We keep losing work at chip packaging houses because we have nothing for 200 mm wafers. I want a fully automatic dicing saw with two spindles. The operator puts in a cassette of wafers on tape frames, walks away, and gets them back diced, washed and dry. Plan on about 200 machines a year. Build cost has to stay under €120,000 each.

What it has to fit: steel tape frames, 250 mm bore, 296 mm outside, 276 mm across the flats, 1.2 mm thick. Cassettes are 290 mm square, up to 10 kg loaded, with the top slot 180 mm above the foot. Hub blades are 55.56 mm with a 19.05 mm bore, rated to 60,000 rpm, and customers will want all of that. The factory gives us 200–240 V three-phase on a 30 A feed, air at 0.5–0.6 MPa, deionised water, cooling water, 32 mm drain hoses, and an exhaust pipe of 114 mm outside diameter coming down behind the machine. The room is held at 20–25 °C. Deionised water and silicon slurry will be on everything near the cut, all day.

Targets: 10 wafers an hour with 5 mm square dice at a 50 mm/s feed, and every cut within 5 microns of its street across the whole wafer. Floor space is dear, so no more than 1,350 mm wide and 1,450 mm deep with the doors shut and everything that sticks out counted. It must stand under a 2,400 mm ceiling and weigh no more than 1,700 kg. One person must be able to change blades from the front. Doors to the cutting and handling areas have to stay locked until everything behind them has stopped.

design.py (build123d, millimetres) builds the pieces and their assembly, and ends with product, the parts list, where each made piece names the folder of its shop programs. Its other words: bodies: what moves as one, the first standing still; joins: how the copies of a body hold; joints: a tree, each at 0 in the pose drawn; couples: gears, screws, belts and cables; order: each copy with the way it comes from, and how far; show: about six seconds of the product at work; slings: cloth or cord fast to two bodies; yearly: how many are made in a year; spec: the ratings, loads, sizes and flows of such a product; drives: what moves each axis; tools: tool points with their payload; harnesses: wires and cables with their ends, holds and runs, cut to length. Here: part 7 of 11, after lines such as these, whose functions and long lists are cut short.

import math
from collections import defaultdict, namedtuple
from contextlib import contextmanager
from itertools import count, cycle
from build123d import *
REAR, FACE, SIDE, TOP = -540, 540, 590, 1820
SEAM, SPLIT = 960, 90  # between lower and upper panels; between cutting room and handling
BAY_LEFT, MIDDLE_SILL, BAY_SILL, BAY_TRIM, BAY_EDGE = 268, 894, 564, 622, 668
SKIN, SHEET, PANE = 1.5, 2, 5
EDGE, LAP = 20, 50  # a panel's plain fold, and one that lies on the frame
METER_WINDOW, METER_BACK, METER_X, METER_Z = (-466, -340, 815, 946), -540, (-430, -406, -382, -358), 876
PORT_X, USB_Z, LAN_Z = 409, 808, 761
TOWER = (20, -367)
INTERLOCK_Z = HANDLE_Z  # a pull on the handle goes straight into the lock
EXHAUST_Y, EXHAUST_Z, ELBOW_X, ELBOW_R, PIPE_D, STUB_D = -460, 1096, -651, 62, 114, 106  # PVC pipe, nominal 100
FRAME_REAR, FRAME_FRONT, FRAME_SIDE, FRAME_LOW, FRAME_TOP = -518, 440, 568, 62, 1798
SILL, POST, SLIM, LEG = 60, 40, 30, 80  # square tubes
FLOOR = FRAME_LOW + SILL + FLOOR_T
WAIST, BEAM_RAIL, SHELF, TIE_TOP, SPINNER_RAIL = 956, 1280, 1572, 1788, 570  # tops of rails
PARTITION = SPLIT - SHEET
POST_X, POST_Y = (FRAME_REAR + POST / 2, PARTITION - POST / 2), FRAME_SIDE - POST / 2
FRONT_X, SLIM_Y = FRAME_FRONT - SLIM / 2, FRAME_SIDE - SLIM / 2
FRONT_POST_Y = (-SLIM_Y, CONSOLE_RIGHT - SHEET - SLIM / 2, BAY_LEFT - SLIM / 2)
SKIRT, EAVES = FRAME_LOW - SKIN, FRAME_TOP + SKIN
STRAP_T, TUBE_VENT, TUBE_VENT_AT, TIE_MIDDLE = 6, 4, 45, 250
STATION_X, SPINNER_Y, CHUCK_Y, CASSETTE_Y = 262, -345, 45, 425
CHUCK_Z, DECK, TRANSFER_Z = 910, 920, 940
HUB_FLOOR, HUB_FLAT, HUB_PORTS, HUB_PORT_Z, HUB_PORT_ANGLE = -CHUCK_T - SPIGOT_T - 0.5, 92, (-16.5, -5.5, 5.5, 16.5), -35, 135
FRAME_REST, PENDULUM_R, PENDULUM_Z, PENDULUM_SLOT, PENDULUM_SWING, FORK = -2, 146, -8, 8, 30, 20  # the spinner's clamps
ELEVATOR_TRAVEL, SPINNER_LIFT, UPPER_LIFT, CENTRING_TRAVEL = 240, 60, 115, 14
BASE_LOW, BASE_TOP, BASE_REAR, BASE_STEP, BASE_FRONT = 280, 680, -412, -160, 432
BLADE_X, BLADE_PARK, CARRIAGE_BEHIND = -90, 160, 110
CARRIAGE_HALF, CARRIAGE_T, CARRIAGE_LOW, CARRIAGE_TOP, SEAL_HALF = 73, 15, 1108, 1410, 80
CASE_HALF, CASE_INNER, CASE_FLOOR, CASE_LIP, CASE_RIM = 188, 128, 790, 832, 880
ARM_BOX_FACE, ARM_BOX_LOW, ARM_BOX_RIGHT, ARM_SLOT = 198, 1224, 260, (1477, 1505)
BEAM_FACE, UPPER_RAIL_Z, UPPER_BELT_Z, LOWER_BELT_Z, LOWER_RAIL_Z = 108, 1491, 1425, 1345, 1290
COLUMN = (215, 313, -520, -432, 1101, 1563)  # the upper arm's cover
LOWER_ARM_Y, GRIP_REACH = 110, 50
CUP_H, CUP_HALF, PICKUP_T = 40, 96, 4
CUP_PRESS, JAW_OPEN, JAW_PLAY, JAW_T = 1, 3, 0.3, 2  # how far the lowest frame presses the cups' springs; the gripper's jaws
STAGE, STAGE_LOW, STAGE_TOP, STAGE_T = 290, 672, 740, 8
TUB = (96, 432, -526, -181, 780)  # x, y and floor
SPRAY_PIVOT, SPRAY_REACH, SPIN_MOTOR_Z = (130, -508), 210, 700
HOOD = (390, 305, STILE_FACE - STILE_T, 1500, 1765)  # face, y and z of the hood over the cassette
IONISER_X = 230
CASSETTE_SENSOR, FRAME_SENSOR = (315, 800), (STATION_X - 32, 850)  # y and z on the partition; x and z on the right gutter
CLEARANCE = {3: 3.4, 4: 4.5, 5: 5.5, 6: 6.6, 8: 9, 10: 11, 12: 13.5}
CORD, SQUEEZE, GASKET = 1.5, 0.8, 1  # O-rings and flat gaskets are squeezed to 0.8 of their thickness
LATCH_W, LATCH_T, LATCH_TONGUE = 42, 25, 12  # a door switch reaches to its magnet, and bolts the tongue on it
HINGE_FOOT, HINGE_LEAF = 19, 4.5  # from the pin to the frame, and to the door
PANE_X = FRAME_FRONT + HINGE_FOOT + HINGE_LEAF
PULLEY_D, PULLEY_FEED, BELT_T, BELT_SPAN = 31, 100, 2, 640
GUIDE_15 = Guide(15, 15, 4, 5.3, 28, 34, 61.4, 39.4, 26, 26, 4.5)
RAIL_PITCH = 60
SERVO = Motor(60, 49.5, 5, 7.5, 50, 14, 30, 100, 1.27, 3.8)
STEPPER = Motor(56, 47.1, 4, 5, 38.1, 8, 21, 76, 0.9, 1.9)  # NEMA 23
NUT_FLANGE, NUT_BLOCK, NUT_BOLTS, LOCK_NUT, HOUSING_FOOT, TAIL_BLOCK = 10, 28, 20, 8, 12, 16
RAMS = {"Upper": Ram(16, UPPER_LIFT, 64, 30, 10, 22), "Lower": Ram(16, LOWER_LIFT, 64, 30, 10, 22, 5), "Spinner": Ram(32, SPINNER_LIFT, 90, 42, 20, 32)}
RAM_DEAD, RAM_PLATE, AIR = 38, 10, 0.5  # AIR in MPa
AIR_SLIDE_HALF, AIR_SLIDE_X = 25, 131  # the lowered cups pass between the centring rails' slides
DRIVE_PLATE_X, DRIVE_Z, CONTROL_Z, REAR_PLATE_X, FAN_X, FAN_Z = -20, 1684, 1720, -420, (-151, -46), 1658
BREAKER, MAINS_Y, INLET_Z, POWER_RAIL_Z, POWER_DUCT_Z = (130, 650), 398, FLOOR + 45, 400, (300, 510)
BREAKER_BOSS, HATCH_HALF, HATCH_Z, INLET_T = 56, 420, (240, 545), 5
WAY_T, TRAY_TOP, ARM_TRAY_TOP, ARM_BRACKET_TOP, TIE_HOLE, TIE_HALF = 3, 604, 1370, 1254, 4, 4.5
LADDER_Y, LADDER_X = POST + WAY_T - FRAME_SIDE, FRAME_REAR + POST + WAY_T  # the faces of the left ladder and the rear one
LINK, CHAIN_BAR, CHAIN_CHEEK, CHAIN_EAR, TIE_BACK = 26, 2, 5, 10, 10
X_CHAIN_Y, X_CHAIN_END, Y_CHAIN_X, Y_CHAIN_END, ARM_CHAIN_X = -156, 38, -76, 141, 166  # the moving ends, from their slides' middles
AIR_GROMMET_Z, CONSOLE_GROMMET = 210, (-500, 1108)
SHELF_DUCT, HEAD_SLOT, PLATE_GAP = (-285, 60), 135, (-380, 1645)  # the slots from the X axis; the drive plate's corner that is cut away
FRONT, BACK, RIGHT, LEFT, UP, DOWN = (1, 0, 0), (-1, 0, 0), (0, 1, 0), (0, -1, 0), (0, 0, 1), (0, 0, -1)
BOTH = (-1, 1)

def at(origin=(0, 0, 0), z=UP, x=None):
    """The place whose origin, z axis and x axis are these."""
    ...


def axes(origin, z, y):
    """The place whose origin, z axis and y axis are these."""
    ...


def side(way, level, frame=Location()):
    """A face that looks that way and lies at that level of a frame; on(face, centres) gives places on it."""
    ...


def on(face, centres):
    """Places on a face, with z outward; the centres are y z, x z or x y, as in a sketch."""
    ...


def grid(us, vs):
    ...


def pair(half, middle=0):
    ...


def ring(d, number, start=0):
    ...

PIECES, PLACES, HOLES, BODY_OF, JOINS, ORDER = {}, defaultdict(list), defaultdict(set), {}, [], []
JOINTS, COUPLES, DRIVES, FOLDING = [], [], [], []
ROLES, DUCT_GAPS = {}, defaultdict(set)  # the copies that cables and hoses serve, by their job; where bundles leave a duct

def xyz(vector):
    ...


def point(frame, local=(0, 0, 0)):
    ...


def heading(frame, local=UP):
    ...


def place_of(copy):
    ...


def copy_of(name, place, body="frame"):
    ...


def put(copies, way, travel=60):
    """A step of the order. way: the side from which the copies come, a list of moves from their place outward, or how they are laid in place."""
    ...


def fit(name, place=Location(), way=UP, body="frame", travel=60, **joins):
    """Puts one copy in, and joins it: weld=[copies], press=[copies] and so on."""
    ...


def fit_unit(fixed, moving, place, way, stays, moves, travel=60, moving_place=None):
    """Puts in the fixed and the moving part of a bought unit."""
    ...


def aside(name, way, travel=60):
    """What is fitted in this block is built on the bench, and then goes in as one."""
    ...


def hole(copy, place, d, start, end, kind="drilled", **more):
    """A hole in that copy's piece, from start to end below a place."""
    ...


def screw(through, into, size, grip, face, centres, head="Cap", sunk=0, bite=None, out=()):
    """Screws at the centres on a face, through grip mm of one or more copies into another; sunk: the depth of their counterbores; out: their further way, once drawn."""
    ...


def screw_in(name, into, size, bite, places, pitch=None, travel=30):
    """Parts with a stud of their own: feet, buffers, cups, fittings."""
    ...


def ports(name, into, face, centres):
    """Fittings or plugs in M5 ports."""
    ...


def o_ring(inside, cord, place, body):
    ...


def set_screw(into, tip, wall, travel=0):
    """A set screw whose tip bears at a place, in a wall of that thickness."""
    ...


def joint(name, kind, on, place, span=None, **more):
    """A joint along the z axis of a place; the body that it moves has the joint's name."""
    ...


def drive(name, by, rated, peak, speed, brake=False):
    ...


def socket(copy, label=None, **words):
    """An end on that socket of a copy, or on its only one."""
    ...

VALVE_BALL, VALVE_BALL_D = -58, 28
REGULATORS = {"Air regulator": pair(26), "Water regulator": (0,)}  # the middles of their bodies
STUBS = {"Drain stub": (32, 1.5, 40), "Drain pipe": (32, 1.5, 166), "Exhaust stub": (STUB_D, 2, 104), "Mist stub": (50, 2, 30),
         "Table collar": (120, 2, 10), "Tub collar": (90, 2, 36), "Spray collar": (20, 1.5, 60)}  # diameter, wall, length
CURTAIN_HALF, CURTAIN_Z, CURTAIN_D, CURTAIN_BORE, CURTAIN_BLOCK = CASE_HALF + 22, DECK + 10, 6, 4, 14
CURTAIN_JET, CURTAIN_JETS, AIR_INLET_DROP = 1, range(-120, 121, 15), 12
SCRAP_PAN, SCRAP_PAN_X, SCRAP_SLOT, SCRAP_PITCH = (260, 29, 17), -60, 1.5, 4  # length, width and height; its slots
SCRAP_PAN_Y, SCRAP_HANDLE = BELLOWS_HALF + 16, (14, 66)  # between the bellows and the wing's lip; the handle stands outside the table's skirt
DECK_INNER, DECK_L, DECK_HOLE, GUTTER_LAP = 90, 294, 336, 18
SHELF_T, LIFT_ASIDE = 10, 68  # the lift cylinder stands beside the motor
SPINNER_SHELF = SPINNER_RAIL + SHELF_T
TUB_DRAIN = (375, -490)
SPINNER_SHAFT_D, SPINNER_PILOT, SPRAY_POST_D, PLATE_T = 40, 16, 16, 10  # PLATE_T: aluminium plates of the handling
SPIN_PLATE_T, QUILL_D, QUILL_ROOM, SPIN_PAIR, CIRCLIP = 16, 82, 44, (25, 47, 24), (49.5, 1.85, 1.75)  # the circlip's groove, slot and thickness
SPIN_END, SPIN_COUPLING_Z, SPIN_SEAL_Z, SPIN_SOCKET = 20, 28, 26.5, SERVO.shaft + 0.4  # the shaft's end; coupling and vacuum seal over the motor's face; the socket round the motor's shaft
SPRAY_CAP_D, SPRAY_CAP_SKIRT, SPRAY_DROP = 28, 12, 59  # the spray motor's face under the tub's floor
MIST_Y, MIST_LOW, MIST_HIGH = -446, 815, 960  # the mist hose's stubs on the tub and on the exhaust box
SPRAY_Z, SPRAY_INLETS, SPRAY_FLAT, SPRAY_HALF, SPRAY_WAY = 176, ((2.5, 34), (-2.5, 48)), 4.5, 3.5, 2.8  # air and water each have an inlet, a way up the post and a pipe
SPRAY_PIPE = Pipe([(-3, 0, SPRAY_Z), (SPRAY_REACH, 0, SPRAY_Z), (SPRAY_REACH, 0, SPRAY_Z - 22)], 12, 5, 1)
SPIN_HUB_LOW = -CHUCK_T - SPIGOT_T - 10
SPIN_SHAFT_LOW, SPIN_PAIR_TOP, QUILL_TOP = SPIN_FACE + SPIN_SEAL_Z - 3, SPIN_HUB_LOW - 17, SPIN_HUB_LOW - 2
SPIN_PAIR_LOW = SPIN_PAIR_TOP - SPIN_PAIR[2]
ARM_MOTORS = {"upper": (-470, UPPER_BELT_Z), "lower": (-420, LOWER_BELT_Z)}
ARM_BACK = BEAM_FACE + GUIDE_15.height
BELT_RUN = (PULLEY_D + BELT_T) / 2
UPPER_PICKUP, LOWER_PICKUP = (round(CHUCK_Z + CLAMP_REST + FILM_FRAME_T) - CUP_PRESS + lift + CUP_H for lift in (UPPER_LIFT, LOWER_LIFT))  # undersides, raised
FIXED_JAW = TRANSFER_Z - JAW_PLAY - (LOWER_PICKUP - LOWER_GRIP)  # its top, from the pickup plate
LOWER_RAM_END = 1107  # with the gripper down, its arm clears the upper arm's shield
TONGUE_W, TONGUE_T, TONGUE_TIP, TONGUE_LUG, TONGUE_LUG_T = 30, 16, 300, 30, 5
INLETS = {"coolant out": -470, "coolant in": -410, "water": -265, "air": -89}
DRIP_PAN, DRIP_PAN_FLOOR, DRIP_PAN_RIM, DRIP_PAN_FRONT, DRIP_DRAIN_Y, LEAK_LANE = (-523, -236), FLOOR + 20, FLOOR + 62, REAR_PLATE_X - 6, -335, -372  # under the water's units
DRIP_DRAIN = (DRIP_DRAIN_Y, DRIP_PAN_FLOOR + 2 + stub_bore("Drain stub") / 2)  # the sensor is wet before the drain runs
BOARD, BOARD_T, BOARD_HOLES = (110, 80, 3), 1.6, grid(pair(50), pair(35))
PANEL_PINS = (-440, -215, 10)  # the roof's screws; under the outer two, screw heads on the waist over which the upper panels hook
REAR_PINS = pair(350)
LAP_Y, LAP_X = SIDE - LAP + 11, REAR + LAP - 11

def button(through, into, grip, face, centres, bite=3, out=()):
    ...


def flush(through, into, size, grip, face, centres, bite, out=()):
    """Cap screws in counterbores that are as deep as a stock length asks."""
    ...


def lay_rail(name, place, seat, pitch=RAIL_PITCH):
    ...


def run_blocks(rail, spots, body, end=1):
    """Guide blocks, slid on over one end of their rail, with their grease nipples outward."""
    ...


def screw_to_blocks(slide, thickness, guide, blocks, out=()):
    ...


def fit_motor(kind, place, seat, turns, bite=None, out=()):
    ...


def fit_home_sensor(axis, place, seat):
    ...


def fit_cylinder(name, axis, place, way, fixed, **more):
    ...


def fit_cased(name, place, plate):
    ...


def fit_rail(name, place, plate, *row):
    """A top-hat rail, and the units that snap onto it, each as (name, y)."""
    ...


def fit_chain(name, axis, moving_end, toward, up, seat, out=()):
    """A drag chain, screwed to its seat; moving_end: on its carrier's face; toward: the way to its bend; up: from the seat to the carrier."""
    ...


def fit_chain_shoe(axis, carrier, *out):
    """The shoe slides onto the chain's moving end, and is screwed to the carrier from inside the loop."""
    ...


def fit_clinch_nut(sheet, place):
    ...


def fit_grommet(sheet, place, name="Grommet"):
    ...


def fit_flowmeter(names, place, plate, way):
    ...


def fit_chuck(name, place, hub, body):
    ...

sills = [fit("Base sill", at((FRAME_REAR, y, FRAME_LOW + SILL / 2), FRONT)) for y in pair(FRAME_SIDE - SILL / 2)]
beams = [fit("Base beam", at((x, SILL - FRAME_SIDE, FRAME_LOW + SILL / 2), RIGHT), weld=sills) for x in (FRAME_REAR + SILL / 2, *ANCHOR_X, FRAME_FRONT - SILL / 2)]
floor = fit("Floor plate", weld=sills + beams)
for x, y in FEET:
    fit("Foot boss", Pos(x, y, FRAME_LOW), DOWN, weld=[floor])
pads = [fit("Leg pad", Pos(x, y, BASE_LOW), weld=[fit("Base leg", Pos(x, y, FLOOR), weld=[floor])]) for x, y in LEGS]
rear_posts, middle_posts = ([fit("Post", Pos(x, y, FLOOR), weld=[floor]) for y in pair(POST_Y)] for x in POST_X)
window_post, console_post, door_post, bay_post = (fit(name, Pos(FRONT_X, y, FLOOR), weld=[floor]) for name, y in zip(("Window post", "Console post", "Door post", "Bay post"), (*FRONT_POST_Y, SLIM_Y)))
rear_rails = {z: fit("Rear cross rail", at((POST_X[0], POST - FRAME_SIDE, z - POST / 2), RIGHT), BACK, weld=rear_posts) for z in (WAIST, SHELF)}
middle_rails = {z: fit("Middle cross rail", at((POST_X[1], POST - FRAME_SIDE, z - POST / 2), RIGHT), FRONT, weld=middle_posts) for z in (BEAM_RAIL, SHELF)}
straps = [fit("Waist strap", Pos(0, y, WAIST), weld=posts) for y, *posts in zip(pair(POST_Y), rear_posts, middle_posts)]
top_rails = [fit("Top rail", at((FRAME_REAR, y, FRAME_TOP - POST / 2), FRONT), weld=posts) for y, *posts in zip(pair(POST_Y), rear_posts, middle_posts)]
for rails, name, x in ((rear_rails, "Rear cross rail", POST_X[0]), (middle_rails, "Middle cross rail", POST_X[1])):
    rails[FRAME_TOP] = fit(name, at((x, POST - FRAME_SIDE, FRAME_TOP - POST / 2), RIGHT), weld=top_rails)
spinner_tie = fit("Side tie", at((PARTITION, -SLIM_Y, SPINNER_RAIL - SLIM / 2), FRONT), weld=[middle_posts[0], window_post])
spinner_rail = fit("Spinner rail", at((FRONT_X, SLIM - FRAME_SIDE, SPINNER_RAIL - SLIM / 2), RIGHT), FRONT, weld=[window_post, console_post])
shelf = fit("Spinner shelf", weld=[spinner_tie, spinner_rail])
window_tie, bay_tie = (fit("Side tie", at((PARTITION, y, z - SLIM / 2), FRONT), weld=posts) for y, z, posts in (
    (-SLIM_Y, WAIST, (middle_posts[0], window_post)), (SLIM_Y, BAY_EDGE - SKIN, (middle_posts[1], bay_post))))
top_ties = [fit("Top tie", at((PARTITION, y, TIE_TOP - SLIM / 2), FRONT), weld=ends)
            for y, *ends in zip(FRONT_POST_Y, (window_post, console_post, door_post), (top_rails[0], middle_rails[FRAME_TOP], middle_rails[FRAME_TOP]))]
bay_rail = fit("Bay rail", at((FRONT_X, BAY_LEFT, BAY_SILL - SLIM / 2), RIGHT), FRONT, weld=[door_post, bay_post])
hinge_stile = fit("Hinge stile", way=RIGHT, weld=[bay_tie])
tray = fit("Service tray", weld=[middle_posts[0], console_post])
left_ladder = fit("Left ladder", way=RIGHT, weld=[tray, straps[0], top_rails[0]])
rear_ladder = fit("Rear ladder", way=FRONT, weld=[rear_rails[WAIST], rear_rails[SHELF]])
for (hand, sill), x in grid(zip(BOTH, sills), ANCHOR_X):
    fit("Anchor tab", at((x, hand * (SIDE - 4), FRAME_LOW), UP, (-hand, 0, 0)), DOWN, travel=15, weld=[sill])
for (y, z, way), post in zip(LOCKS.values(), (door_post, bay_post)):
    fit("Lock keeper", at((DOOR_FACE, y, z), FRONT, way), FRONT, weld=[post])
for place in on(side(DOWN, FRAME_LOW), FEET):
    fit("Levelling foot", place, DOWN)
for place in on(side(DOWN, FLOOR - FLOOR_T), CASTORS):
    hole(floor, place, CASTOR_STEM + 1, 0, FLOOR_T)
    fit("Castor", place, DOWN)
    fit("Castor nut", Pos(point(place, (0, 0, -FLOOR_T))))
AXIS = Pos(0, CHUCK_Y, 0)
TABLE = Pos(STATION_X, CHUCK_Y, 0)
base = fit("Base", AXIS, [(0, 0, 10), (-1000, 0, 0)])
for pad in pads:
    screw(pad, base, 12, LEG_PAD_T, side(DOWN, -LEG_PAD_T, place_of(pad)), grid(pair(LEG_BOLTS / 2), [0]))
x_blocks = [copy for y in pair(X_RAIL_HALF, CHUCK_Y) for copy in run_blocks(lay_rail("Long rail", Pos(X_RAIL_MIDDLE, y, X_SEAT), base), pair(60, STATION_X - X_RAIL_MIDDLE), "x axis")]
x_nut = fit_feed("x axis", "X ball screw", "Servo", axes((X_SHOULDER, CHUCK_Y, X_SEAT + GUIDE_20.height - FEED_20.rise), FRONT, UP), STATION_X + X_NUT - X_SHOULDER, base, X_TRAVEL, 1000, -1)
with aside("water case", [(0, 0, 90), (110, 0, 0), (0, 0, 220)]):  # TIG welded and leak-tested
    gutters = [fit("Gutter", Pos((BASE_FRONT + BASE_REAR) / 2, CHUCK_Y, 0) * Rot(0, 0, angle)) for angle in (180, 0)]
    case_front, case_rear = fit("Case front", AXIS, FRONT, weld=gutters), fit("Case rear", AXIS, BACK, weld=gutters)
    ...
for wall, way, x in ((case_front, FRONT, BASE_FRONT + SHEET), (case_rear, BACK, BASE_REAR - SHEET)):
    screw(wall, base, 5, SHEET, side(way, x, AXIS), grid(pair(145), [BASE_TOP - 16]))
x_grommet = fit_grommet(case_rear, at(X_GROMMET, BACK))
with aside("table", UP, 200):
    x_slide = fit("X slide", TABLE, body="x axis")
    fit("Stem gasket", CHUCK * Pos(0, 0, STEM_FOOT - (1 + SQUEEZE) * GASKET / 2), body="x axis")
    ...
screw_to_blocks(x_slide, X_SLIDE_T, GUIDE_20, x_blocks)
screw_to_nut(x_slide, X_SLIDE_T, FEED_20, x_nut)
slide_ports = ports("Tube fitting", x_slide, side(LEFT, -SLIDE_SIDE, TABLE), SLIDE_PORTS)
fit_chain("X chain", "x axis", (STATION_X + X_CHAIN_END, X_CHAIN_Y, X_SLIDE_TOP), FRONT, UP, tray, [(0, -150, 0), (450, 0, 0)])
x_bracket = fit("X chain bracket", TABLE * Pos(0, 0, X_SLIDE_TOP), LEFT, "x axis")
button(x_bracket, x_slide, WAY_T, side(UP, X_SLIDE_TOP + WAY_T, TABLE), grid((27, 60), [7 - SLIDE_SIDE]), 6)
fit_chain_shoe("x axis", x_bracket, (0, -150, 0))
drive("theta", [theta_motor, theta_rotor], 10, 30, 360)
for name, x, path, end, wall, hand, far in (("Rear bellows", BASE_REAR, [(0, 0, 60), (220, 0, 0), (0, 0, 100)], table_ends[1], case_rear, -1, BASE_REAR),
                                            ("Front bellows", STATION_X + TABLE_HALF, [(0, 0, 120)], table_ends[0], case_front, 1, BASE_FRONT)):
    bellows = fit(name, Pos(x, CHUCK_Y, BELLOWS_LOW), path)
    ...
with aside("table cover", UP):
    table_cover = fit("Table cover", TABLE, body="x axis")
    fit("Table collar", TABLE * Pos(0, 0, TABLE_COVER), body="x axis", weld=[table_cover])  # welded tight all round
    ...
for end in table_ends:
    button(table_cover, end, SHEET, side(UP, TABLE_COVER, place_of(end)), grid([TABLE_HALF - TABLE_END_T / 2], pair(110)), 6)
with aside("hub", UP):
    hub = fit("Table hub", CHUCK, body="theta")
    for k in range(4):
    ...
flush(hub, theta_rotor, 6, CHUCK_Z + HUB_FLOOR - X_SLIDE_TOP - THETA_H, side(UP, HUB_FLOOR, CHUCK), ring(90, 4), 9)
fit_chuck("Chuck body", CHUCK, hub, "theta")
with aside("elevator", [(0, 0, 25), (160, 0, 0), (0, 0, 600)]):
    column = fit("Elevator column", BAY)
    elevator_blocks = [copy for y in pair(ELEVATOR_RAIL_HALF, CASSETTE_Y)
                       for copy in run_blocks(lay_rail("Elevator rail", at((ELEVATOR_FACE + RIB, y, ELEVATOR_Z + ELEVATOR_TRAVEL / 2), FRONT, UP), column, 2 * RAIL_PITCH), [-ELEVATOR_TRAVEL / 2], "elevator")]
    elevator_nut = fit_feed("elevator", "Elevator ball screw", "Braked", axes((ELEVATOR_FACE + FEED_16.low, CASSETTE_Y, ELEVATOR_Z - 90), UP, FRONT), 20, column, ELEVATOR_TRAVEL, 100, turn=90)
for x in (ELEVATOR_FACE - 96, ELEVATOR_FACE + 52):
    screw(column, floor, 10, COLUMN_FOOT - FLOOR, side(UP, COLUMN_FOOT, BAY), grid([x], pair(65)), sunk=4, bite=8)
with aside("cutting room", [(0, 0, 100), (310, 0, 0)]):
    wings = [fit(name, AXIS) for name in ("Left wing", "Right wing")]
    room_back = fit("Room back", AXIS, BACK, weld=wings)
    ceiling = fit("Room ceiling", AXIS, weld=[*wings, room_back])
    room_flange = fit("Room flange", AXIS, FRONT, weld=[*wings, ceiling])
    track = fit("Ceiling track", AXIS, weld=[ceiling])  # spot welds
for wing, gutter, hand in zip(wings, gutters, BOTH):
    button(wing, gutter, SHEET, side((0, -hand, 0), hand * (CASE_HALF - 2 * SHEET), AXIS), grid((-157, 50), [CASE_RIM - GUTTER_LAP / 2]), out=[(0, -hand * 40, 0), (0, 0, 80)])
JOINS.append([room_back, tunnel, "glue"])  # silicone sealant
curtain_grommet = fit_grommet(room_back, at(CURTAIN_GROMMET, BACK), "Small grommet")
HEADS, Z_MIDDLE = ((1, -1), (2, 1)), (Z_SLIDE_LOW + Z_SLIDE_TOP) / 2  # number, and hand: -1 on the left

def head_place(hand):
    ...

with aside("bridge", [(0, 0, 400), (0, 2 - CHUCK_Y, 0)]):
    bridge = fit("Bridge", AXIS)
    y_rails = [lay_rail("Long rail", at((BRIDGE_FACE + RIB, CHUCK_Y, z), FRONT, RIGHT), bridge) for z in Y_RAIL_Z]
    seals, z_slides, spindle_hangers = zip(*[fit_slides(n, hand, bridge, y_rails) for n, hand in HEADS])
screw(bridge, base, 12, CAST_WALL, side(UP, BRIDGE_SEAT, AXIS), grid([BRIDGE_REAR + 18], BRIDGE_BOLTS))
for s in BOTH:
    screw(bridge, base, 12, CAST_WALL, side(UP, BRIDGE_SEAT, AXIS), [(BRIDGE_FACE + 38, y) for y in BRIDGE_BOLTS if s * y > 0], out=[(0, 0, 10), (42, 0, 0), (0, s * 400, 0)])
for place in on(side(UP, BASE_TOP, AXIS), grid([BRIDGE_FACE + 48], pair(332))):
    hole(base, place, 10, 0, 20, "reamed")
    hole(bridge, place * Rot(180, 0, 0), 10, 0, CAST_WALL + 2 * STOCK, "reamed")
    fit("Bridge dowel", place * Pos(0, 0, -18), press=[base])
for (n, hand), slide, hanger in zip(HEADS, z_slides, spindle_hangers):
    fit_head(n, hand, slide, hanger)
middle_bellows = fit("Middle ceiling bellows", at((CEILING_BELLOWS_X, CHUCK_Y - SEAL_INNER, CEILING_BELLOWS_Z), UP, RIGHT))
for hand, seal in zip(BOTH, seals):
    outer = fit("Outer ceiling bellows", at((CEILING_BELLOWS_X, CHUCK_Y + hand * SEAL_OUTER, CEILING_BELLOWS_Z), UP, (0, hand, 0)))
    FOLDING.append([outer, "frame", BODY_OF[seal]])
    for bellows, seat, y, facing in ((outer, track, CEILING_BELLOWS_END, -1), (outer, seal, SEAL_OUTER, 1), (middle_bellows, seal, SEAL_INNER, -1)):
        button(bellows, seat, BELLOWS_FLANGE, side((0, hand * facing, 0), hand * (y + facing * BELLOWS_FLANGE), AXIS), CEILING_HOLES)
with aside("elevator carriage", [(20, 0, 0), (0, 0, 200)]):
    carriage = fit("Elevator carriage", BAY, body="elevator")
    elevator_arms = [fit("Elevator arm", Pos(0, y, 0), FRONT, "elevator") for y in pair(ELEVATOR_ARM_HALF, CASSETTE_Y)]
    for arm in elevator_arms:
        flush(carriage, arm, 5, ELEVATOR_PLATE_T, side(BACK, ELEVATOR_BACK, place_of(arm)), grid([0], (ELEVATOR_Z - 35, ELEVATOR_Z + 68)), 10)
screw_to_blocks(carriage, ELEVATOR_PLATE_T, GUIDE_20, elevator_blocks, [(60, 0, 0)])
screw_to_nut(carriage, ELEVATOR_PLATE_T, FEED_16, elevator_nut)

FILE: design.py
with aside("partition", [(15, 0, 0), (0, 0, 45)]):
    partition = fit("Partition")
    fit("Opening frame", AXIS, FRONT, weld=[partition])  # spot welds
    place = axes((PARTITION, *CASSETTE_SENSOR), BACK, UP)
    hole(partition, place, 12, 0, SHEET)
    cassette_sensor = fit("Cassette sensor", place, BACK, snap=[partition])
    with aside("water curtain", BACK):
        pipe = fit("Curtain pipe", Pos(PARTITION - CURTAIN_BLOCK / 2, CHUCK_Y, CURTAIN_Z))
        curtain_blocks = [fit("Curtain block", place_of(pipe) * Rot(0, 0, 90 - 90 * hand) * Pos(0, CURTAIN_HALF, 0), (0, hand, 0), glue=[pipe]) for hand in BOTH]  # retaining compound
        (curtain_port,), _ = (ports(name, copy, side(RIGHT, 10, place_of(copy)), [(0, 0)]) for name, copy in zip(("Hose fitting", "Port plug"), curtain_blocks))
    with aside("air curtain", FRONT):
        pipe = fit("Curtain pipe", Pos(SPLIT + CURTAIN_BLOCK / 2, CHUCK_Y, CURTAIN_Z))
        air_blocks = [fit(name, place_of(pipe) * Rot(0, 0, 90 - 90 * hand) * Pos(0, CURTAIN_HALF, 0), (0, hand, 0), glue=[pipe]) for name, hand in zip(("Air curtain cap", "Air curtain inlet"), BOTH)]
        air_curtain_port, = ports("Tube fitting", air_blocks[1], side(DOWN, -AIR_INLET_DROP, place_of(air_blocks[1])), [(0, 3)])
    for front, rear in zip(air_blocks, curtain_blocks):
        screw([front, partition], rear, 4, CURTAIN_BLOCK + SHEET, side(FRONT, CURTAIN_BLOCK / 2, Pos(point(place_of(front)))), [(0, 10)], sunk=6)
for member, centres in ((middle_posts[0], grid([-POST_Y], (1000, 1200))), (middle_posts[1], grid([POST_Y], (720, 1100))), (middle_rails[BEAM_RAIL], [(290, BEAM_RAIL - POST / 2)])):
    button(partition, member, SHEET, side(FRONT, SPLIT), centres)

JOINS.append([partition, room_flange, "glue"])  # silicone sealant
UNDER, ON_WAIST = side(DOWN, SKIRT), side(UP, WAIST + SKIN)
bay_panel = fit("Bay panel", way=RIGHT)
button(bay_panel, sills[1], SKIN, UNDER, grid((150, 350), [LAP_Y]))
button(bay_panel, bay_tie, SKIN, side(UP, BAY_EDGE), grid(pair(100, TIE_MIDDLE), [SLIM_Y + 2]))
STAGE_PLACE = Pos(STATION_X, CASSETTE_Y, STAGE_LOW)
with aside("stage", UP):
    stage = fit("Stage floor", STAGE_PLACE, body="elevator")
    stage_walls = [fit("Stage wall", STAGE_PLACE * Pos(0, 0, STAGE_T) * Rot(0, 0, angle), body="elevator") for angle in (0, 180)]
    for wall in stage_walls:
        flush(stage, wall, 4, STAGE_T, side(DOWN, -STAGE_T, place_of(wall)), grid([STAGE / 2 - 7.5], pair(110)), 7)
for arm in elevator_arms:
    screw(stage, arm, 5, STAGE_T, side(UP, STAGE_LOW + STAGE_T, place_of(arm)), grid((160, 360), [0]))
cassette_plate = fit("Cassette plate", Pos(STATION_X, CASSETTE_Y, STAGE_TOP), body="elevator")
for wall in stage_walls:
    flush(cassette_plate, wall, 4, STAGE_T, side(UP, STAGE_TOP - STAGE_LOW - STAGE_T, place_of(wall)), grid([STAGE / 2 - 7.5], pair(70)), 7)
for x, y in grid(pair(122, STATION_X), pair(118, CASSETTE_Y)):
    hole(cassette_plate, Pos(x, y, STAGE_TOP), 10, 0, STAGE_T, "reamed")
    fit("Cassette locator", Pos(x, y, STAGE_TOP), body="elevator", press=[cassette_plate])

for hand, gutter in zip(BOTH, gutters):
    with aside(f"deck {hand}", UP):
        deck = fit("Chuck deck", TABLE * Rot(0, 0, 90 - 90 * hand))
        for name, way in (("Front", FRONT), ("Rear", BACK)) * (hand > 0):
            axis, place = f"{name.lower()} rail", TABLE * at((way[0] * AIR_SLIDE_X, 168, DECK), UP, way)
            slide, table = fit_unit("Air slide", "Air slide table", place, UP, "frame", axis)
            screw(deck, slide, 3, SHEET, side(DOWN, -SHEET, place), grid((-18, 10), [0]), bite=4)
            flush(fit(f"{name} centring rail", TABLE, body=axis), table, 3, 6, side(UP, 20, place), grid([-7], pair(8.5)), 4)
            joint(axis, "slide", "frame", at(point(place), way), [0, CENTRING_TRAVEL])
            drive(axis, [slide, table], 19, 25, 100)
    button(deck, gutter, SHEET, side((0, -hand, 0), hand * (CASE_HALF - 2 * SHEET), TABLE), grid(pair(85), [CASE_RIM - GUTTER_LAP / 2]), out=[(0, -hand * 40, 0)])
    fit("Scrap pan", Pos(SCRAP_PAN_X, CHUCK_Y + hand * SCRAP_PAN_Y, CASE_FLOOR + SHEET) * Rot(0, 0, 90 - 90 * hand),
        [(0, 0, 66), (0, -hand * 110, 0), (0, 0, 100), (300, 0, 0)], rests=[gutter])  # through the opening, as for emptying
frame_sensor, = screw_in("Frame sensor", gutters[1], 5, 4, [axes((FRAME_SENSOR[0], CHUCK_Y + CASE_HALF, FRAME_SENSOR[1]), RIGHT, UP)], travel=20)

SPINNER = Pos(STATION_X, SPINNER_Y, CHUCK_Z - SPINNER_LIFT)
SPIN_MOTOR, SPRAY = Pos(STATION_X, SPINNER_Y, SPIN_MOTOR_Z), Pos(*SPRAY_PIVOT, TUB[4] - SPRAY_DROP)
RESERVOIR = Pos(230, -290, FLOOR)
reservoir = fit("Air reservoir", RESERVOIR)
screw(reservoir, floor, 5, 4, side(UP, 4, RESERVOIR), zip(pair(80), pair(85)), bite=6)
with aside("spinner drive", UP):
    cylinder, ram = fit_cylinder("Spinner", "spinner lift", Pos(STATION_X, SPINNER_Y + LIFT_ASIDE, SPINNER_SHELF + SPINNER_LIFT + RAM_DEAD), UP, "frame")
    with aside("spinner motor", UP):
        quill = fit("Spinner quill", SPINNER, body="spinner lift")
        _, inner_rings = fit_unit("Spinner pair outer", "Spinner pair inner", SPINNER * Pos(0, 0, SPIN_PAIR_LOW), UP, "spinner lift", "spinner")
        fit("Spinner circlip", SPINNER * Pos(0, 0, SPIN_PAIR_TOP), body="spinner lift", snap=[quill])
        spinner_shaft = fit("Spinner shaft", SPINNER, body="spinner", travel=120, press=[inner_rings])
        fit("Spinner lock nut", SPINNER * Pos(0, 0, SPIN_PAIR_LOW - LOCK_NUT), DOWN, "spinner", 80)
        o_ring(SERVO.shaft, CORD, SPIN_MOTOR * Pos(0, 0, SPIN_SEAL_Z), "spinner")
        plate = fit("Spin motor plate", SPIN_MOTOR, DOWN, "spinner lift")
        with aside("spinner servo", DOWN):
            spin_motor = fit_unit("Spin motor", "Spin shaft", SPIN_MOTOR * Rot(0, 0, 90), DOWN, "spinner lift", "spinner", moving_place=SPIN_MOTOR)
            coupling = fit("Spinner coupling", SPIN_MOTOR * Pos(0, 0, SPIN_COUPLING_Z), body="spinner", clamp=spin_motor[1:])
        screw([spin_motor[0], plate], quill, SERVO.bolt, SERVO.flange + SPIN_PLATE_T, side(DOWN, -SERVO.flange, SPIN_MOTOR), grid(pair(SERVO.bolts / 2), pair(SERVO.bolts / 2)))
        JOINS.append([coupling, spinner_shaft, "clamp"])
    flush(plate, ram, 5, SPIN_PLATE_T, side(UP, SPIN_PLATE_T, SPIN_MOTOR), grid(pair(16), pair(12, LIFT_ASIDE)), 8)
screw(shelf, cylinder, 6, SHELF_T, side(DOWN, SPINNER_RAIL), grid(pair(34, STATION_X), pair(13, SPINNER_Y + LIFT_ASIDE)), out=[(0, 0, -50)])
with aside("tub", [(0, 0, 38), (26, 0, 0), (0, 0, 130)]):
    tub = fit("Spinner tub")
    tub_ends = [fit(name, at((x, (TUB[2] + TUB[3]) / 2, 0), UP, way), (-way[0], 0, 0), weld=[tub]) for name, x, way in zip(("Rear tub end", "Tub end"), TUB, (FRONT, BACK))]
    mist_outlet = fit("Mist stub", at((TUB[0], MIST_Y, MIST_LOW), BACK), BACK, weld=[tub_ends[0]])
    fit("Tub collar", Pos(STATION_X, SPINNER_Y, TUB[4] + SHEET), weld=[tub])
    fit("Spray collar", Pos(*SPRAY_PIVOT, TUB[4] + SHEET), weld=[tub])
    tub_drain = fit("Drain stub", at((*TUB_DRAIN, TUB[4]), DOWN), DOWN, weld=[tub])
    bracket = fit("Spray motor bracket", SPRAY, FRONT, weld=[tub_ends[0]])
    fit("Spinner deck", weld=[tub, *tub_ends])
    spray_motor = fit_motor("Spray", SPRAY, bracket, "spray arm", 5, out=[(0, 0, -95)])
    with aside("spray post", UP, 200):
        post = fit("Spray post", SPRAY, body="spray arm")
        fit("Spray cap", Pos(*SPRAY_PIVOT, TUB[4] + SHEET + STUBS["Spray collar"][2] + 2), body="spray arm", travel=70, glue=[post])  # sealing compound
    set_screw(post, SPRAY * at((STEPPER.shaft / 2, 0, 13), FRONT), 4)
    with aside("spray pipes", [(30, 0, 0), (0, 160, 0), (0, 0, 80)]):
        pipes = [fit("Spray pipe", SPRAY * Pos(0, y, 0), body="spray arm") for y in pair(SPRAY_HALF)]
        fit("Spray nozzle", SPRAY * Pos(SPRAY_PIPE.corners[-1]), DOWN, "spray arm", weld=pipes)
    JOINS.extend([pipe, post, "glue"] for pipe in pipes)  # sealing compound
    for y in pair(SPRAY_HALF):
        set_screw(post, SPRAY * Pos(0, y, SPRAY_Z + SPRAY_PIPE.d / 2), 7.5)
    (drying_port,), (spray_port,) = (ports(name, post, side(FRONT, SPRAY_FLAT, SPRAY), [inlet]) for name, inlet in zip(("Tube fitting", "Hose fitting"), SPRAY_INLETS))
for end in tub_ends:
    screw(end, shelf, 5, SHEET, side(UP, SPINNER_SHELF + SHEET, place_of(end)), grid([14], pair(90)), out=[(0, 0, 140)])
fit("Drip strip", way=[(0, 0, 60), (0, 40, 0)], glue=[tub])  # bedded in sealant once the tub has passed the console post
fit("Mist hose", way="threaded", crimp=[mist_outlet, mist_inlet])
with aside("spinner table", UP, 220):
    spinner_hub = fit("Spinner hub", SPINNER * Rot(0, 0, 45), body="spinner")
    for k in range(4):
        pivot, body = SPINNER * Rot(0, 0, 90 * k) * Pos(PENDULUM_R, 0, PENDULUM_Z), f"pendulum {k + 1}"
        fit("Pendulum", pivot, heading(pivot, FRONT), body)
        fit("Pendulum pin", pivot * at((0, -FORK / 2, 0), RIGHT), heading(pivot, RIGHT), "spinner", 25, press=[spinner_hub])
        joint(body, "hinge", "spinner", pivot * at(z=LEFT), [0, PENDULUM_SWING], holds_by="load")
ORDER[-1]["turn"] = {"at": point(SPINNER), "axis": UP, "angle": 45}  # its arms pass the corners of the deck's opening
flush(spinner_hub, spinner_shaft, 4, HUB_FLOOR - SPIN_HUB_LOW, side(UP, HUB_FLOOR, SPINNER), ring(30, 3), 7)
fit_chuck("Spinner chuck body", SPINNER, spinner_hub, "spinner")
joint("spinner", "hinge", "spinner lift", SPINNER)
drive("spinner", spin_motor, SERVO.rated, SERVO.peak, 18000)
joint("spray arm", "hinge", "frame", SPRAY, [0, 70])
drive("spray arm", spray_motor, STEPPER.rated, STEPPER.peak, 90)

# ---------------------------------------------------------------- fitting: transfer arms

UPPER_CARRIAGE_Y = COLUMN[3] + 15


def fit_belt_axis(which, beam, rail_z, y, run, span):
    """Rail, belt drive and block of an arm at y; run is 1 where the belt's upper run pulls it."""
    axis, turns, idles, (motor_y, z) = f"{which} arm", f"{which} pulley", f"{which} idler", ARM_MOTORS[which]
    place, far = at((BEAM_FACE, motor_y, z), FRONT), at((BEAM_FACE, motor_y + BELT_SPAN, z), FRONT)
    rail = lay_rail(f"{which.capitalize()} arm rail", at((BEAM_FACE, y + sum(span) / 2, rail_z), FRONT), beam, 2 * RAIL_PITCH)  # it carries a few kilograms
    grip = Pos(ARM_BACK, y, z + run * BELT_RUN) * Rot(90 - 90 * run, 0, 0)
    fit_home_sensor(axis, grip * at((BEAM_FACE - ARM_BACK, 0, 6), FRONT), beam)  # the belt clamp covers it at home
    motor = fit_motor("Stepper", place * Pos(0, 0, -6), beam, turns, 5)
    pulley = fit("Belt pulley", place, FRONT, turns)
    set_screw(pulley, place * at((0, STEPPER.shaft / 2, 4.5), RIGHT), 7)
    stud, idler = fit_unit("Idler stud", "Idler pulley", far, FRONT, "frame", idles)
    screw(stud, beam, 5, 25, side(UP, 25, far), [(0, 1.5)], bite=10)  # the eccentric tensions the belt
    belt = fit("Arm belt", place, "wound")
    with aside(f"{which} belt clamp", FRONT):
        clamp, comb = (fit(name, grip, heading(grip, DOWN), axis) for name in ("Belt clamp", "Belt comb"))
        flush(clamp, comb, 3, 12, side(UP, 11, grip), grid([-4], pair(7.5)), 5)
    blocks = run_blocks(rail, [-sum(span) / 2], axis)
    screw_in("Stop pin", beam, 5, 8, on(side(FRONT, BEAM_FACE), [(y + end + hand * 39, rail_z + run * 15) for hand, end in zip(BOTH, span)]))
    joint(axis, "slide", "frame", at((ARM_BACK, y, rail_z), RIGHT), span)
    joint(turns, "hinge", "frame", place)
    joint(idles, "hinge", "frame", far)
    COUPLES.append({"follows": turns, "drive": axis, "ratio": -run * 360 / PULLEY_FEED, "between": [pulley, clamp], "belt": belt})
    COUPLES.append({"follows": idles, "drive": turns, "between": [idler, pulley], "belt": belt})
    drive(axis, motor, *(torque * 2000 * math.pi / PULLEY_FEED for torque in (STEPPER.rated, STEPPER.peak)), 500)
    return blocks, clamp

def screw_carriage(carriage, blocks, clamp):
    screw_to_blocks(carriage, PLATE_T, GUIDE_15, blocks)
    screw(carriage, clamp, 3, PLATE_T, side(FRONT, PLATE_T, place_of(clamp)), grid(pair(15), [6]))


def fit_pickup(place, body, inlet):
    """inlet: the way in which the manifold's fifth barb points."""
    plate, middle = fit("Pickup plate", place, DOWN, body), place * at(z=DOWN, x=xyz(-Vector(inlet)))
    ROLES[f"{body} cups"] = screw_in("Vacuum cup", plate, 5, PICKUP_T, [middle * Rot(0, 0, angle) * at((CUP_HALF * math.sqrt(2), 0, 0), UP, BACK) for angle in range(45, 360, 90)])
    ROLES[f"{body} manifold"], = screw_in("Cup manifold", plate, 5, PICKUP_T, [middle])
    return plate


BOX_GROMMET = (392, -548, SHELF + 2 * SHEET)
with aside("computer box", [(0, 0, -35)]):
    computer_box = fit("Computer box")
    computer = fit_cased("Computer", Pos(270, -345, SHELF + 2 * SHEET), computer_box)
    fit_grommet(computer_box, Pos(BOX_GROMMET))
button(computer_box, window_post, SHEET, side(LEFT, -FRAME_SIDE - SHEET), [(419, 1608)])
button(computer_box, top_ties[0], SHEET, side(LEFT, -FRAME_SIDE - SHEET), grid(pair(80, TIE_MIDDLE), [TIE_TOP - SLIM / 2]))
button(computer_box, top_ties[1], SHEET, side(LEFT, FRONT_POST_Y[1] - SLIM / 2 - SHEET), grid(pair(80, TIE_MIDDLE), [TIE_TOP - SLIM / 2]))
with aside("arm beam", FRONT, 70):
    beam = fit("Arm beam")
    upper_parts = fit_belt_axis("upper", beam, UPPER_RAIL_Z, UPPER_CARRIAGE_Y, 1, [0, CHUCK_Y - SPINNER_Y])
    lower_parts = fit_belt_axis("lower", beam, LOWER_RAIL_Z, LOWER_ARM_Y, -1, [SPINNER_Y - LOWER_ARM_Y, GRIP_REACH])
for z in (BEAM_RAIL, SHELF):
    flush(beam, middle_rails[z], 6, BEAM_FACE - PARTITION, side(FRONT, BEAM_FACE), grid((-500, 220), [z - POST / 2]), 7)

PICKUP_HOLES = [*grid(pair(12), [-15]), (0, 19)]
UPPER, LOWER = Pos(STATION_X, SPINNER_Y, UPPER_PICKUP), Pos(STATION_X, LOWER_ARM_Y, LOWER_PICKUP)
with aside("lower arm", FRONT, 20):
    lower_carriage = fit("Lower carriage", Pos(0, LOWER_ARM_Y, 0), body="lower arm")
    mouth = LOWER_RAM_END + RAMS["Lower"].gap + RAM_PLATE
    cylinder, ram = fit_cylinder("Lower", "lower lift", at((ARM_BACK - 15, LOWER_ARM_Y, mouth), DOWN, RIGHT), BACK, "lower arm", after={"lower arm": CHUCK_Y - LOWER_ARM_Y})
    screw(lower_carriage, cylinder, 4, 10, side(FRONT, ARM_BACK + PLATE_T), zip(pair(11, LOWER_ARM_Y), (mouth + 15, mouth + 75)))
    arm_bracket = fit("Arm chain bracket", Pos(ARM_BACK + PLATE_T, LOWER_ARM_Y, ARM_BRACKET_TOP), FRONT, "lower arm")
    button(arm_bracket, lower_carriage, SHEET, side(FRONT, SHEET, place_of(arm_bracket)), grid(pair(24), [-17]), 6)
    lower_arm = fit("Lower arm", Pos(0, LOWER_ARM_Y, 0), DOWN, "lower lift")
    screw(lower_arm, ram, 5, 5, side(DOWN, LOWER_RAM_END - 5), grid([ARM_BACK - 15], pair(11, LOWER_ARM_Y)), bite=7)
    lower_pickup = fit_pickup(LOWER, "lower lift", BACK)
    screw(lower_pickup, lower_arm, 4, PICKUP_T, side(DOWN, 0, LOWER), PICKUP_HOLES)
    gripper = fit_unit("Gripper", "Gripper jaw", LOWER * Pos(0, 111, 0), DOWN, "lower lift", "gripper")
    screw(lower_pickup, gripper[0], 3, PICKUP_T, side(UP, PICKUP_T, LOWER), grid(pair(7), [111]))
screw_carriage(lower_carriage, *lower_parts)
joint("gripper", "slide", "lower lift", LOWER * at((0, 128, FIXED_JAW + JAW_OPEN), DOWN), [0, JAW_OPEN - 0.2])
drive("gripper", gripper, 10, 10, 50)

with aside("upper carriage", FRONT):
    upper_carriage, tongue = (fit(name, Pos(0, UPPER_CARRIAGE_Y, 0), FRONT, "upper arm") for name in ("Upper carriage", "Upper tongue"))
    flush(upper_carriage, tongue, 5, 10, side(BACK, ARM_BACK), grid(pair(7, UPPER_CARRIAGE_Y), [UPPER_RAIL_Z]), 12)
screw_carriage(upper_carriage, *upper_parts)
with aside("arm chains", FRONT):
    arm_tray = fit("Arm tray")
    fit_chain("Upper chain", "upper arm", (ARM_CHAIN_X, UPPER_CARRIAGE_Y - TIE_BACK, UPPER_RAIL_Z - TONGUE_T / 2), LEFT, UP, arm_tray)
    fit_chain("Lower chain", "lower arm", (ARM_CHAIN_X, LOWER_ARM_Y + 6, ARM_BRACKET_TOP), RIGHT, DOWN, arm_tray)
button(arm_tray, beam, WAY_T, side(FRONT, BEAM_FACE + WAY_T), grid((-360, -70), [ARM_TRAY_TOP + 18]), 6)
for axis, carrier in (("upper arm", tongue), ("lower arm", arm_bracket)):
    fit_chain_shoe(axis, carrier, (80, 0, 0))
arm_cover = fit("Arm cover", way=FRONT, travel=210)
button(arm_cover, beam, SHEET, side(LEFT, -FRAME_SIDE - SHEET), [(101, 1550)], 6)
button(arm_cover, beam, SHEET, side(RIGHT, ARM_BOX_RIGHT), grid([101], (1300, 1520)), 6, [(40, 0, 0)])
with aside("upper arm", FRONT, 2):
    column_plate = fit("Column plate", body="upper arm")
    cylinder, ram = fit_cylinder("Upper", "upper lift", at((STATION_X, COLUMN[3] - 25, COLUMN[4]), DOWN), LEFT, "upper arm")
    screw(column_plate, cylinder, 4, 10, side(RIGHT, COLUMN[3]), zip(pair(11, STATION_X), (COLUMN[4] + 15, COLUMN[4] + 130)))
    upper_arm = fit("Upper arm", UPPER * Pos(0, 0, 2 * PICKUP_T), DOWN, "upper lift")
    flush(upper_arm, ram, 5, 10, side(DOWN, UPPER_PICKUP + 2 * PICKUP_T), grid(pair(11, STATION_X), [COLUMN[3] - 25]), 8)
    shield = fit("Splash shield", UPPER * Pos(0, 0, PICKUP_T), DOWN, "upper lift")
    fit("Shield skirt", place_of(shield), DOWN, "upper lift", glue=[shield])  # solvent cement
    upper_pickup = fit_pickup(UPPER, "upper lift", LEFT)
    screw([upper_pickup, shield], upper_arm, 4, 2 * PICKUP_T, side(DOWN, 0, UPPER), PICKUP_HOLES)
screw(column_plate, tongue, 5, 10, side(LEFT, COLUMN[3] - PLATE_T), grid(pair(19, STATION_X + 9), [UPPER_RAIL_Z]))

# ---------------------------------------------------------------- fitting: electrics and utilities

FANS = Pos(sum(FAN_X) / 2, LADDER_Y + 1, SHELF + SHEET)  # they blow out through the left vents, and draw in through the right ones
with aside("drive shelf", [(0, 0, 10), (-800, 0, 0)]):
    drive_shelf = fit("Drive shelf")
    fan_bracket = fit("Fan bracket", FANS, weld=[drive_shelf])  # spot welds
for rails, x in ((rear_rails, LAP_X), (middle_rails, POST_X[1])):
    button(drive_shelf, rails[SHELF], SHEET, side(UP, SHELF + SHEET), grid([x], REAR_PINS), out=[(0, 0, 40)])
for n, hand in HEADS:
    fit_chain("Y chain", f"y{n} axis", point(head_place(hand), (Y_CHAIN_X - BLADE_X, hand * Y_CHAIN_END, CARRIAGE_TOP + WAY_T)), (0, hand, 0), DOWN, drive_shelf)
    fit_chain_shoe(f"y{n} axis", f"Y chain bracket-{n}", (-200, 0, 0), (0, -hand * 170, 0))
shelf_duct = fit("Shelf duct", at((*SHELF_DUCT, SHELF + SHEET), UP, RIGHT), glue=[drive_shelf])


def aloft(y, z=DRIVE_Z):
    return axes((DRIVE_PLATE_X, y, z), BACK, UP)


with aside("drives", UP, 240):
    drive_plate = fit("Drive plate")
    inverters, servo_drives, (handling_driver, head_driver) = ([fit_cased(name, aloft(y), drive_plate) for y in ys] for name, ys in (
        ("Spindle inverter", (12, 260)), ("Servo drive", (454, 406, 358)), ("Stepper driver", (-112, 136))))
    io_module, safety_relay, fuses, power_supply = fit_rail("Short DIN rail", aloft(-332, CONTROL_Z), drive_plate, ("IO module", -425), ("Safety relay", -328), ("Fuse module", -270), ("Power supply", -201))
    BOARD_PLACE = aloft(-305, 1624) * Pos(0, 0, 10)
    supports = [fit("Standoff", place, BACK, snap=[drive_plate]) for place in on(side(UP, -10, BOARD_PLACE), BOARD_HOLES)]
    board = fit("Sensor board", BOARD_PLACE, BACK, snap=supports)
    for support in supports:
        hole(drive_plate, place_of(support), CLEARANCE[3], 0, SHEET)
        hole(board, place_of(support), CLEARANCE[3], -10 - BOARD_T, -10)
button(drive_plate, drive_shelf, SHEET, side(UP, SHELF + 2 * SHEET), grid([DRIVE_PLATE_X + 16], (-360, 60, 480)))
fans = [fit("Fan", place, LEFT) for place in on(side(LEFT, point(FANS)[1]), grid(FAN_X, [FAN_Z]))]
for fan in fans:
    screw(fan, fan_bracket, 4, 25, side(UP, 25, place_of(fan)), [(-35.75, -35.75), (35.75, 35.75)], bite=3)
with aside("hood", FRONT, 100):
    hood = fit("Cassette hood")
    hood_cheeks = [fit("Hood cheek", Pos(0, y, 0), way, weld=[hood]) for y, way in ((HOOD[1], LEFT), (HOOD[2] - SHEET, RIGHT))]
    ioniser = fit_cased("Ioniser", Pos(IONISER_X, CASSETTE_Y, HOOD[3] + SHEET), hood)
button(hood, partition, SHEET, side(FRONT, SPLIT + SHEET), [(CASSETTE_Y, HOOD[3] - 14)])
button([hood, partition], middle_rails[FRAME_TOP], 2 * SHEET, side(FRONT, SPLIT + SHEET), grid((340, 500), [FRAME_TOP - POST / 2]))
HOOD_GROMMET = (PARTITION, CASSETTE_Y, SHELF + 30)
fit_grommet(partition, at(HOOD_GROMMET, BACK))


def behind(y, z):
    return axes((REAR_PLATE_X - SHEET, y, z), BACK, UP)


with aside("power plate", BACK, 150):
    power_plate = fit("Power plate")
    breaker, mains_filter = fit_cased("Main breaker", behind(*BREAKER), power_plate), fit_cased("Mains filter", behind(280, 620), power_plate)
    *switchgear, terminal_row = fit_rail("DIN rail", behind(300, POWER_RAIL_Z), power_plate, *grid(["Contactor"], (120, 180)), *grid(["Circuit protector"], (240, 294, 348)), ("Terminal row", MAINS_Y + 49.5))
    contactors, protectors = switchgear[:2], switchgear[2:]
    low_duct, high_duct = (fit("Plate duct", behind(300, z), BACK, glue=[power_plate]) for z in POWER_DUCT_Z)
    EARTH_SCREW = (REAR_PLATE_X - SHEET, 321, 470)
    button([], fit_clinch_nut(power_plate, at((REAR_PLATE_X, *EARTH_SCREW[1:]), FRONT)), SHEET + 1, side(BACK, EARTH_SCREW[0] - 1), [EARTH_SCREW[1:]], 2)
with aside("utility plate", BACK, 150):
    utility_plate = fit("Utility plate")
    air_regulator, water_regulator = (fit(name, behind(y, 310), BACK) for name, y in zip(REGULATORS, (-150, -300)))
    for regulator, bodies in zip((air_regulator, water_regulator), REGULATORS.values()):
        button(regulator, utility_plate, 3, side(UP, 3, place_of(regulator)), grid(pair(bodies[-1] + 52), [0]))
    air_grommet = fit_grommet(utility_plate, at((REAR_PLATE_X, socket(air_regulator, "reservoir").spot.Y, AIR_GROMMET_Z), FRONT), "Hose grommet")
    valves, ejectors, water_valves, coolant = (fit_cased(name, behind(y, z), utility_plate) for name, y, z in (
        ("Valve manifold", -260, 470), ("Vacuum ejector", -110, 465), ("Water valve", -440, 470), ("Coolant manifold", -440, 300)))
for hand, plate, post in zip(BOTH, (utility_plate, power_plate), rear_posts):
    button(plate, floor, SHEET, side(UP, FLOOR + SHEET), grid([REAR_PLATE_X - 25], (hand * 120, hand * 400)), 6)
    button(plate, post, SHEET, side((0, -hand, 0), hand * (FRAME_SIDE - POST - SHEET)), [(POST_X[0], 520)])
with aside("inlets", BACK, 120):
    inlet_plate = fit("Inlet plate")
    drain_outlet = fit("Drain pipe", at((BASE_REAR - SHEET, 0, INLET_Z), BACK), BACK, travel=110, weld=[inlet_plate])
    drip_pan = fit("Drip pan", way=FRONT, weld=[inlet_plate])
    fit("Drip pan wall", way=FRONT, weld=[drip_pan])
    fit("Drain stub", at((FRAME_REAR, *DRIP_DRAIN), BACK), BACK, weld=[inlet_plate])
    leak_sensor = fit("Leak sensor", Pos(DRIP_PAN_FRONT - 18, LEAK_LANE, DRIP_PAN_FLOOR), glue=[drip_pan])
    inlets = {name: screw_in("Inlet valve" if name in ("water", "coolant in") else "Inlet union", inlet_plate, 16, INLET_T, [at((FRAME_REAR, y, INLET_Z), BACK)], 1)[0] for name, y in INLETS.items()}
    mains_gland, = screw_in("Mains gland", inlet_plate, 25, INLET_T, [at((FRAME_REAR, MAINS_Y, INLET_Z), BACK)], 1.5)
button(inlet_plate, floor, INLET_T, side(UP, FLOOR + INLET_T), grid([FRAME_REAR + 28], (-215, 325)), 4, [(0, 0, 100)])
fit("Drain hose", way="threaded", crimp=[tub_drain, drain_outlet])
with aside("flowmeters", LEFT):
    meter_box = fit("Meter box")
    *coolant_meters, spray_meter, curtain_meter = (fit_flowmeter(("Flowmeter", "Flowmeter knob"), axes((x, METER_BACK, METER_Z), LEFT, UP), meter_box, LEFT) for x in METER_X)
button(meter_box, straps[0], SHEET, side(DOWN, WAIST - STRAP_T - SHEET), grid((-456, -350), [-558]), 4)
door_switches = [fit("Door switch", axes((PANE_X - 10 - LATCH_W / 2, FRONT_POST_Y[2] + hand * SLIM / 2, INTERLOCK_Z), (0, hand, 0), UP), (0, hand, 0), travel=15) for hand in BOTH]
for switch in door_switches:
    flush(switch, door_post, 4, LATCH_T, side(UP, LATCH_T, place_of(switch)), grid([0], (16, -56)), 4)
clips = [fit("Cable clip", Pos(FRAME_FRONT - SLIM, -SLIM_Y - 3, z), BACK, glue=[window_post]) for z in (1157, 1298)]

# ---------------------------------------------------------------- fitting: panels, windows, exhaust

column_cover = fit("Column cover", way=LEFT, body="upper arm", travel=100)
for way, x in zip((BACK, FRONT), COLUMN):
    button(column_cover, column_plate, SKIN, side(way, x), grid([COLUMN[3] - 5], (COLUMN[4] + 50, COLUMN[5] - 30)), 6)
left_lower, right_lower = fit("Left lower panel", way=LEFT), fit("Right lower panel", way=RIGHT)
HATCH_SCREWS = grid(pair(HATCH_HALF + EDGE / 2), [sum(HATCH_Z) / 2])
with aside("rear panel", BACK):
    rear_lower = fit("Rear lower panel")
    hatch_nuts = [fit_clinch_nut(rear_lower, place) for place in on(side(FRONT, REAR + SKIN), HATCH_SCREWS)]
button(left_lower, sills[0], SKIN, UNDER, grid((-440, 350), [-LAP_Y]))
button(right_lower, sills[1], SKIN, UNDER, grid((-440, 10), [LAP_Y]))
button(rear_lower, beams[0], SKIN, UNDER, grid([LAP_X], REAR_PINS))
screw(rear_lower, rear_rails[WAIST], 4, SKIN, ON_WAIST, grid([LAP_X], REAR_PINS), bite=4)
service_cover = fit("Service cover", way=BACK)
for centre, nut in zip(HATCH_SCREWS, hatch_nuts):
    button(service_cover, nut, 2 * SKIN, side(BACK, REAR - SKIN), [centre], 2)
usb_port, lan_port = (fit(name, axes((PORT_X, -SIDE, z), LEFT, UP), LEFT, snap=[left_lower]) for name, z in (("USB port", USB_Z), ("LAN port", LAN_Z)))
rear_upper, upper_panels = fit("Rear upper panel", way=[(0, 0, 2), (-100, 0, 0)]), []
for hand, lower, name, strap in zip(BOTH, (left_lower, right_lower), ("Left upper panel", "Right upper panel"), straps):
    screw(lower, strap, 4, SKIN, ON_WAIST, grid(PANEL_PINS[::2], [hand * LAP_Y]), bite=4)
    upper_panels.append(fit(name, way=[(0, 0, 2), (0, hand * 60, 0)]))
with aside("roof", UP):
    roof = fit("Roof")
    tower = [copy_of(name, Pos(*TOWER, EAVES + SKIN + z)) for name, z in (("Tower body", 0), ("Green lens", 180), ("Amber lens", 228), ("Red lens", 276))]
    put(tower, UP)
    fit("Panel nut", Pos(*TOWER, EAVES - 3), DOWN, travel=35)
for panel, rail, centres in ((upper_panels[0], top_rails[0], grid(PANEL_PINS, [-LAP_Y])), (upper_panels[1], top_rails[1], grid(PANEL_PINS, [LAP_Y])), (rear_upper, rear_rails[FRAME_TOP], grid([LAP_X], REAR_PINS))):
    button([roof, panel], rail, 2 * SKIN, side(UP, EAVES + SKIN), centres)
elbow = fit("Exhaust elbow", Pos(ELBOW_X, EXHAUST_Y, EXHAUST_Z), BACK)  # it is pulled off before the rear panels
button(elbow, exhaust_stub, (PIPE_D - STUB_D) / 2, side(UP, EXHAUST_Z + PIPE_D / 2), [(REAR - 16, EXHAUST_Y)])
valve, _ = fit_unit("Drain valve", "Drain valve handle", Pos(ELBOW_X + 48, EXHAUST_Y, EXHAUST_Z - 56), DOWN, "frame", "drain valve")
joint("drain valve", "hinge", "frame", place_of(valve) * at((0, 0, VALVE_BALL), BACK), [0, 90], holds_by="hand")
JOINS.append([valve, elbow, "glue"])  # solvent cement

PIN_X = FRAME_FRONT + HINGE_FOOT
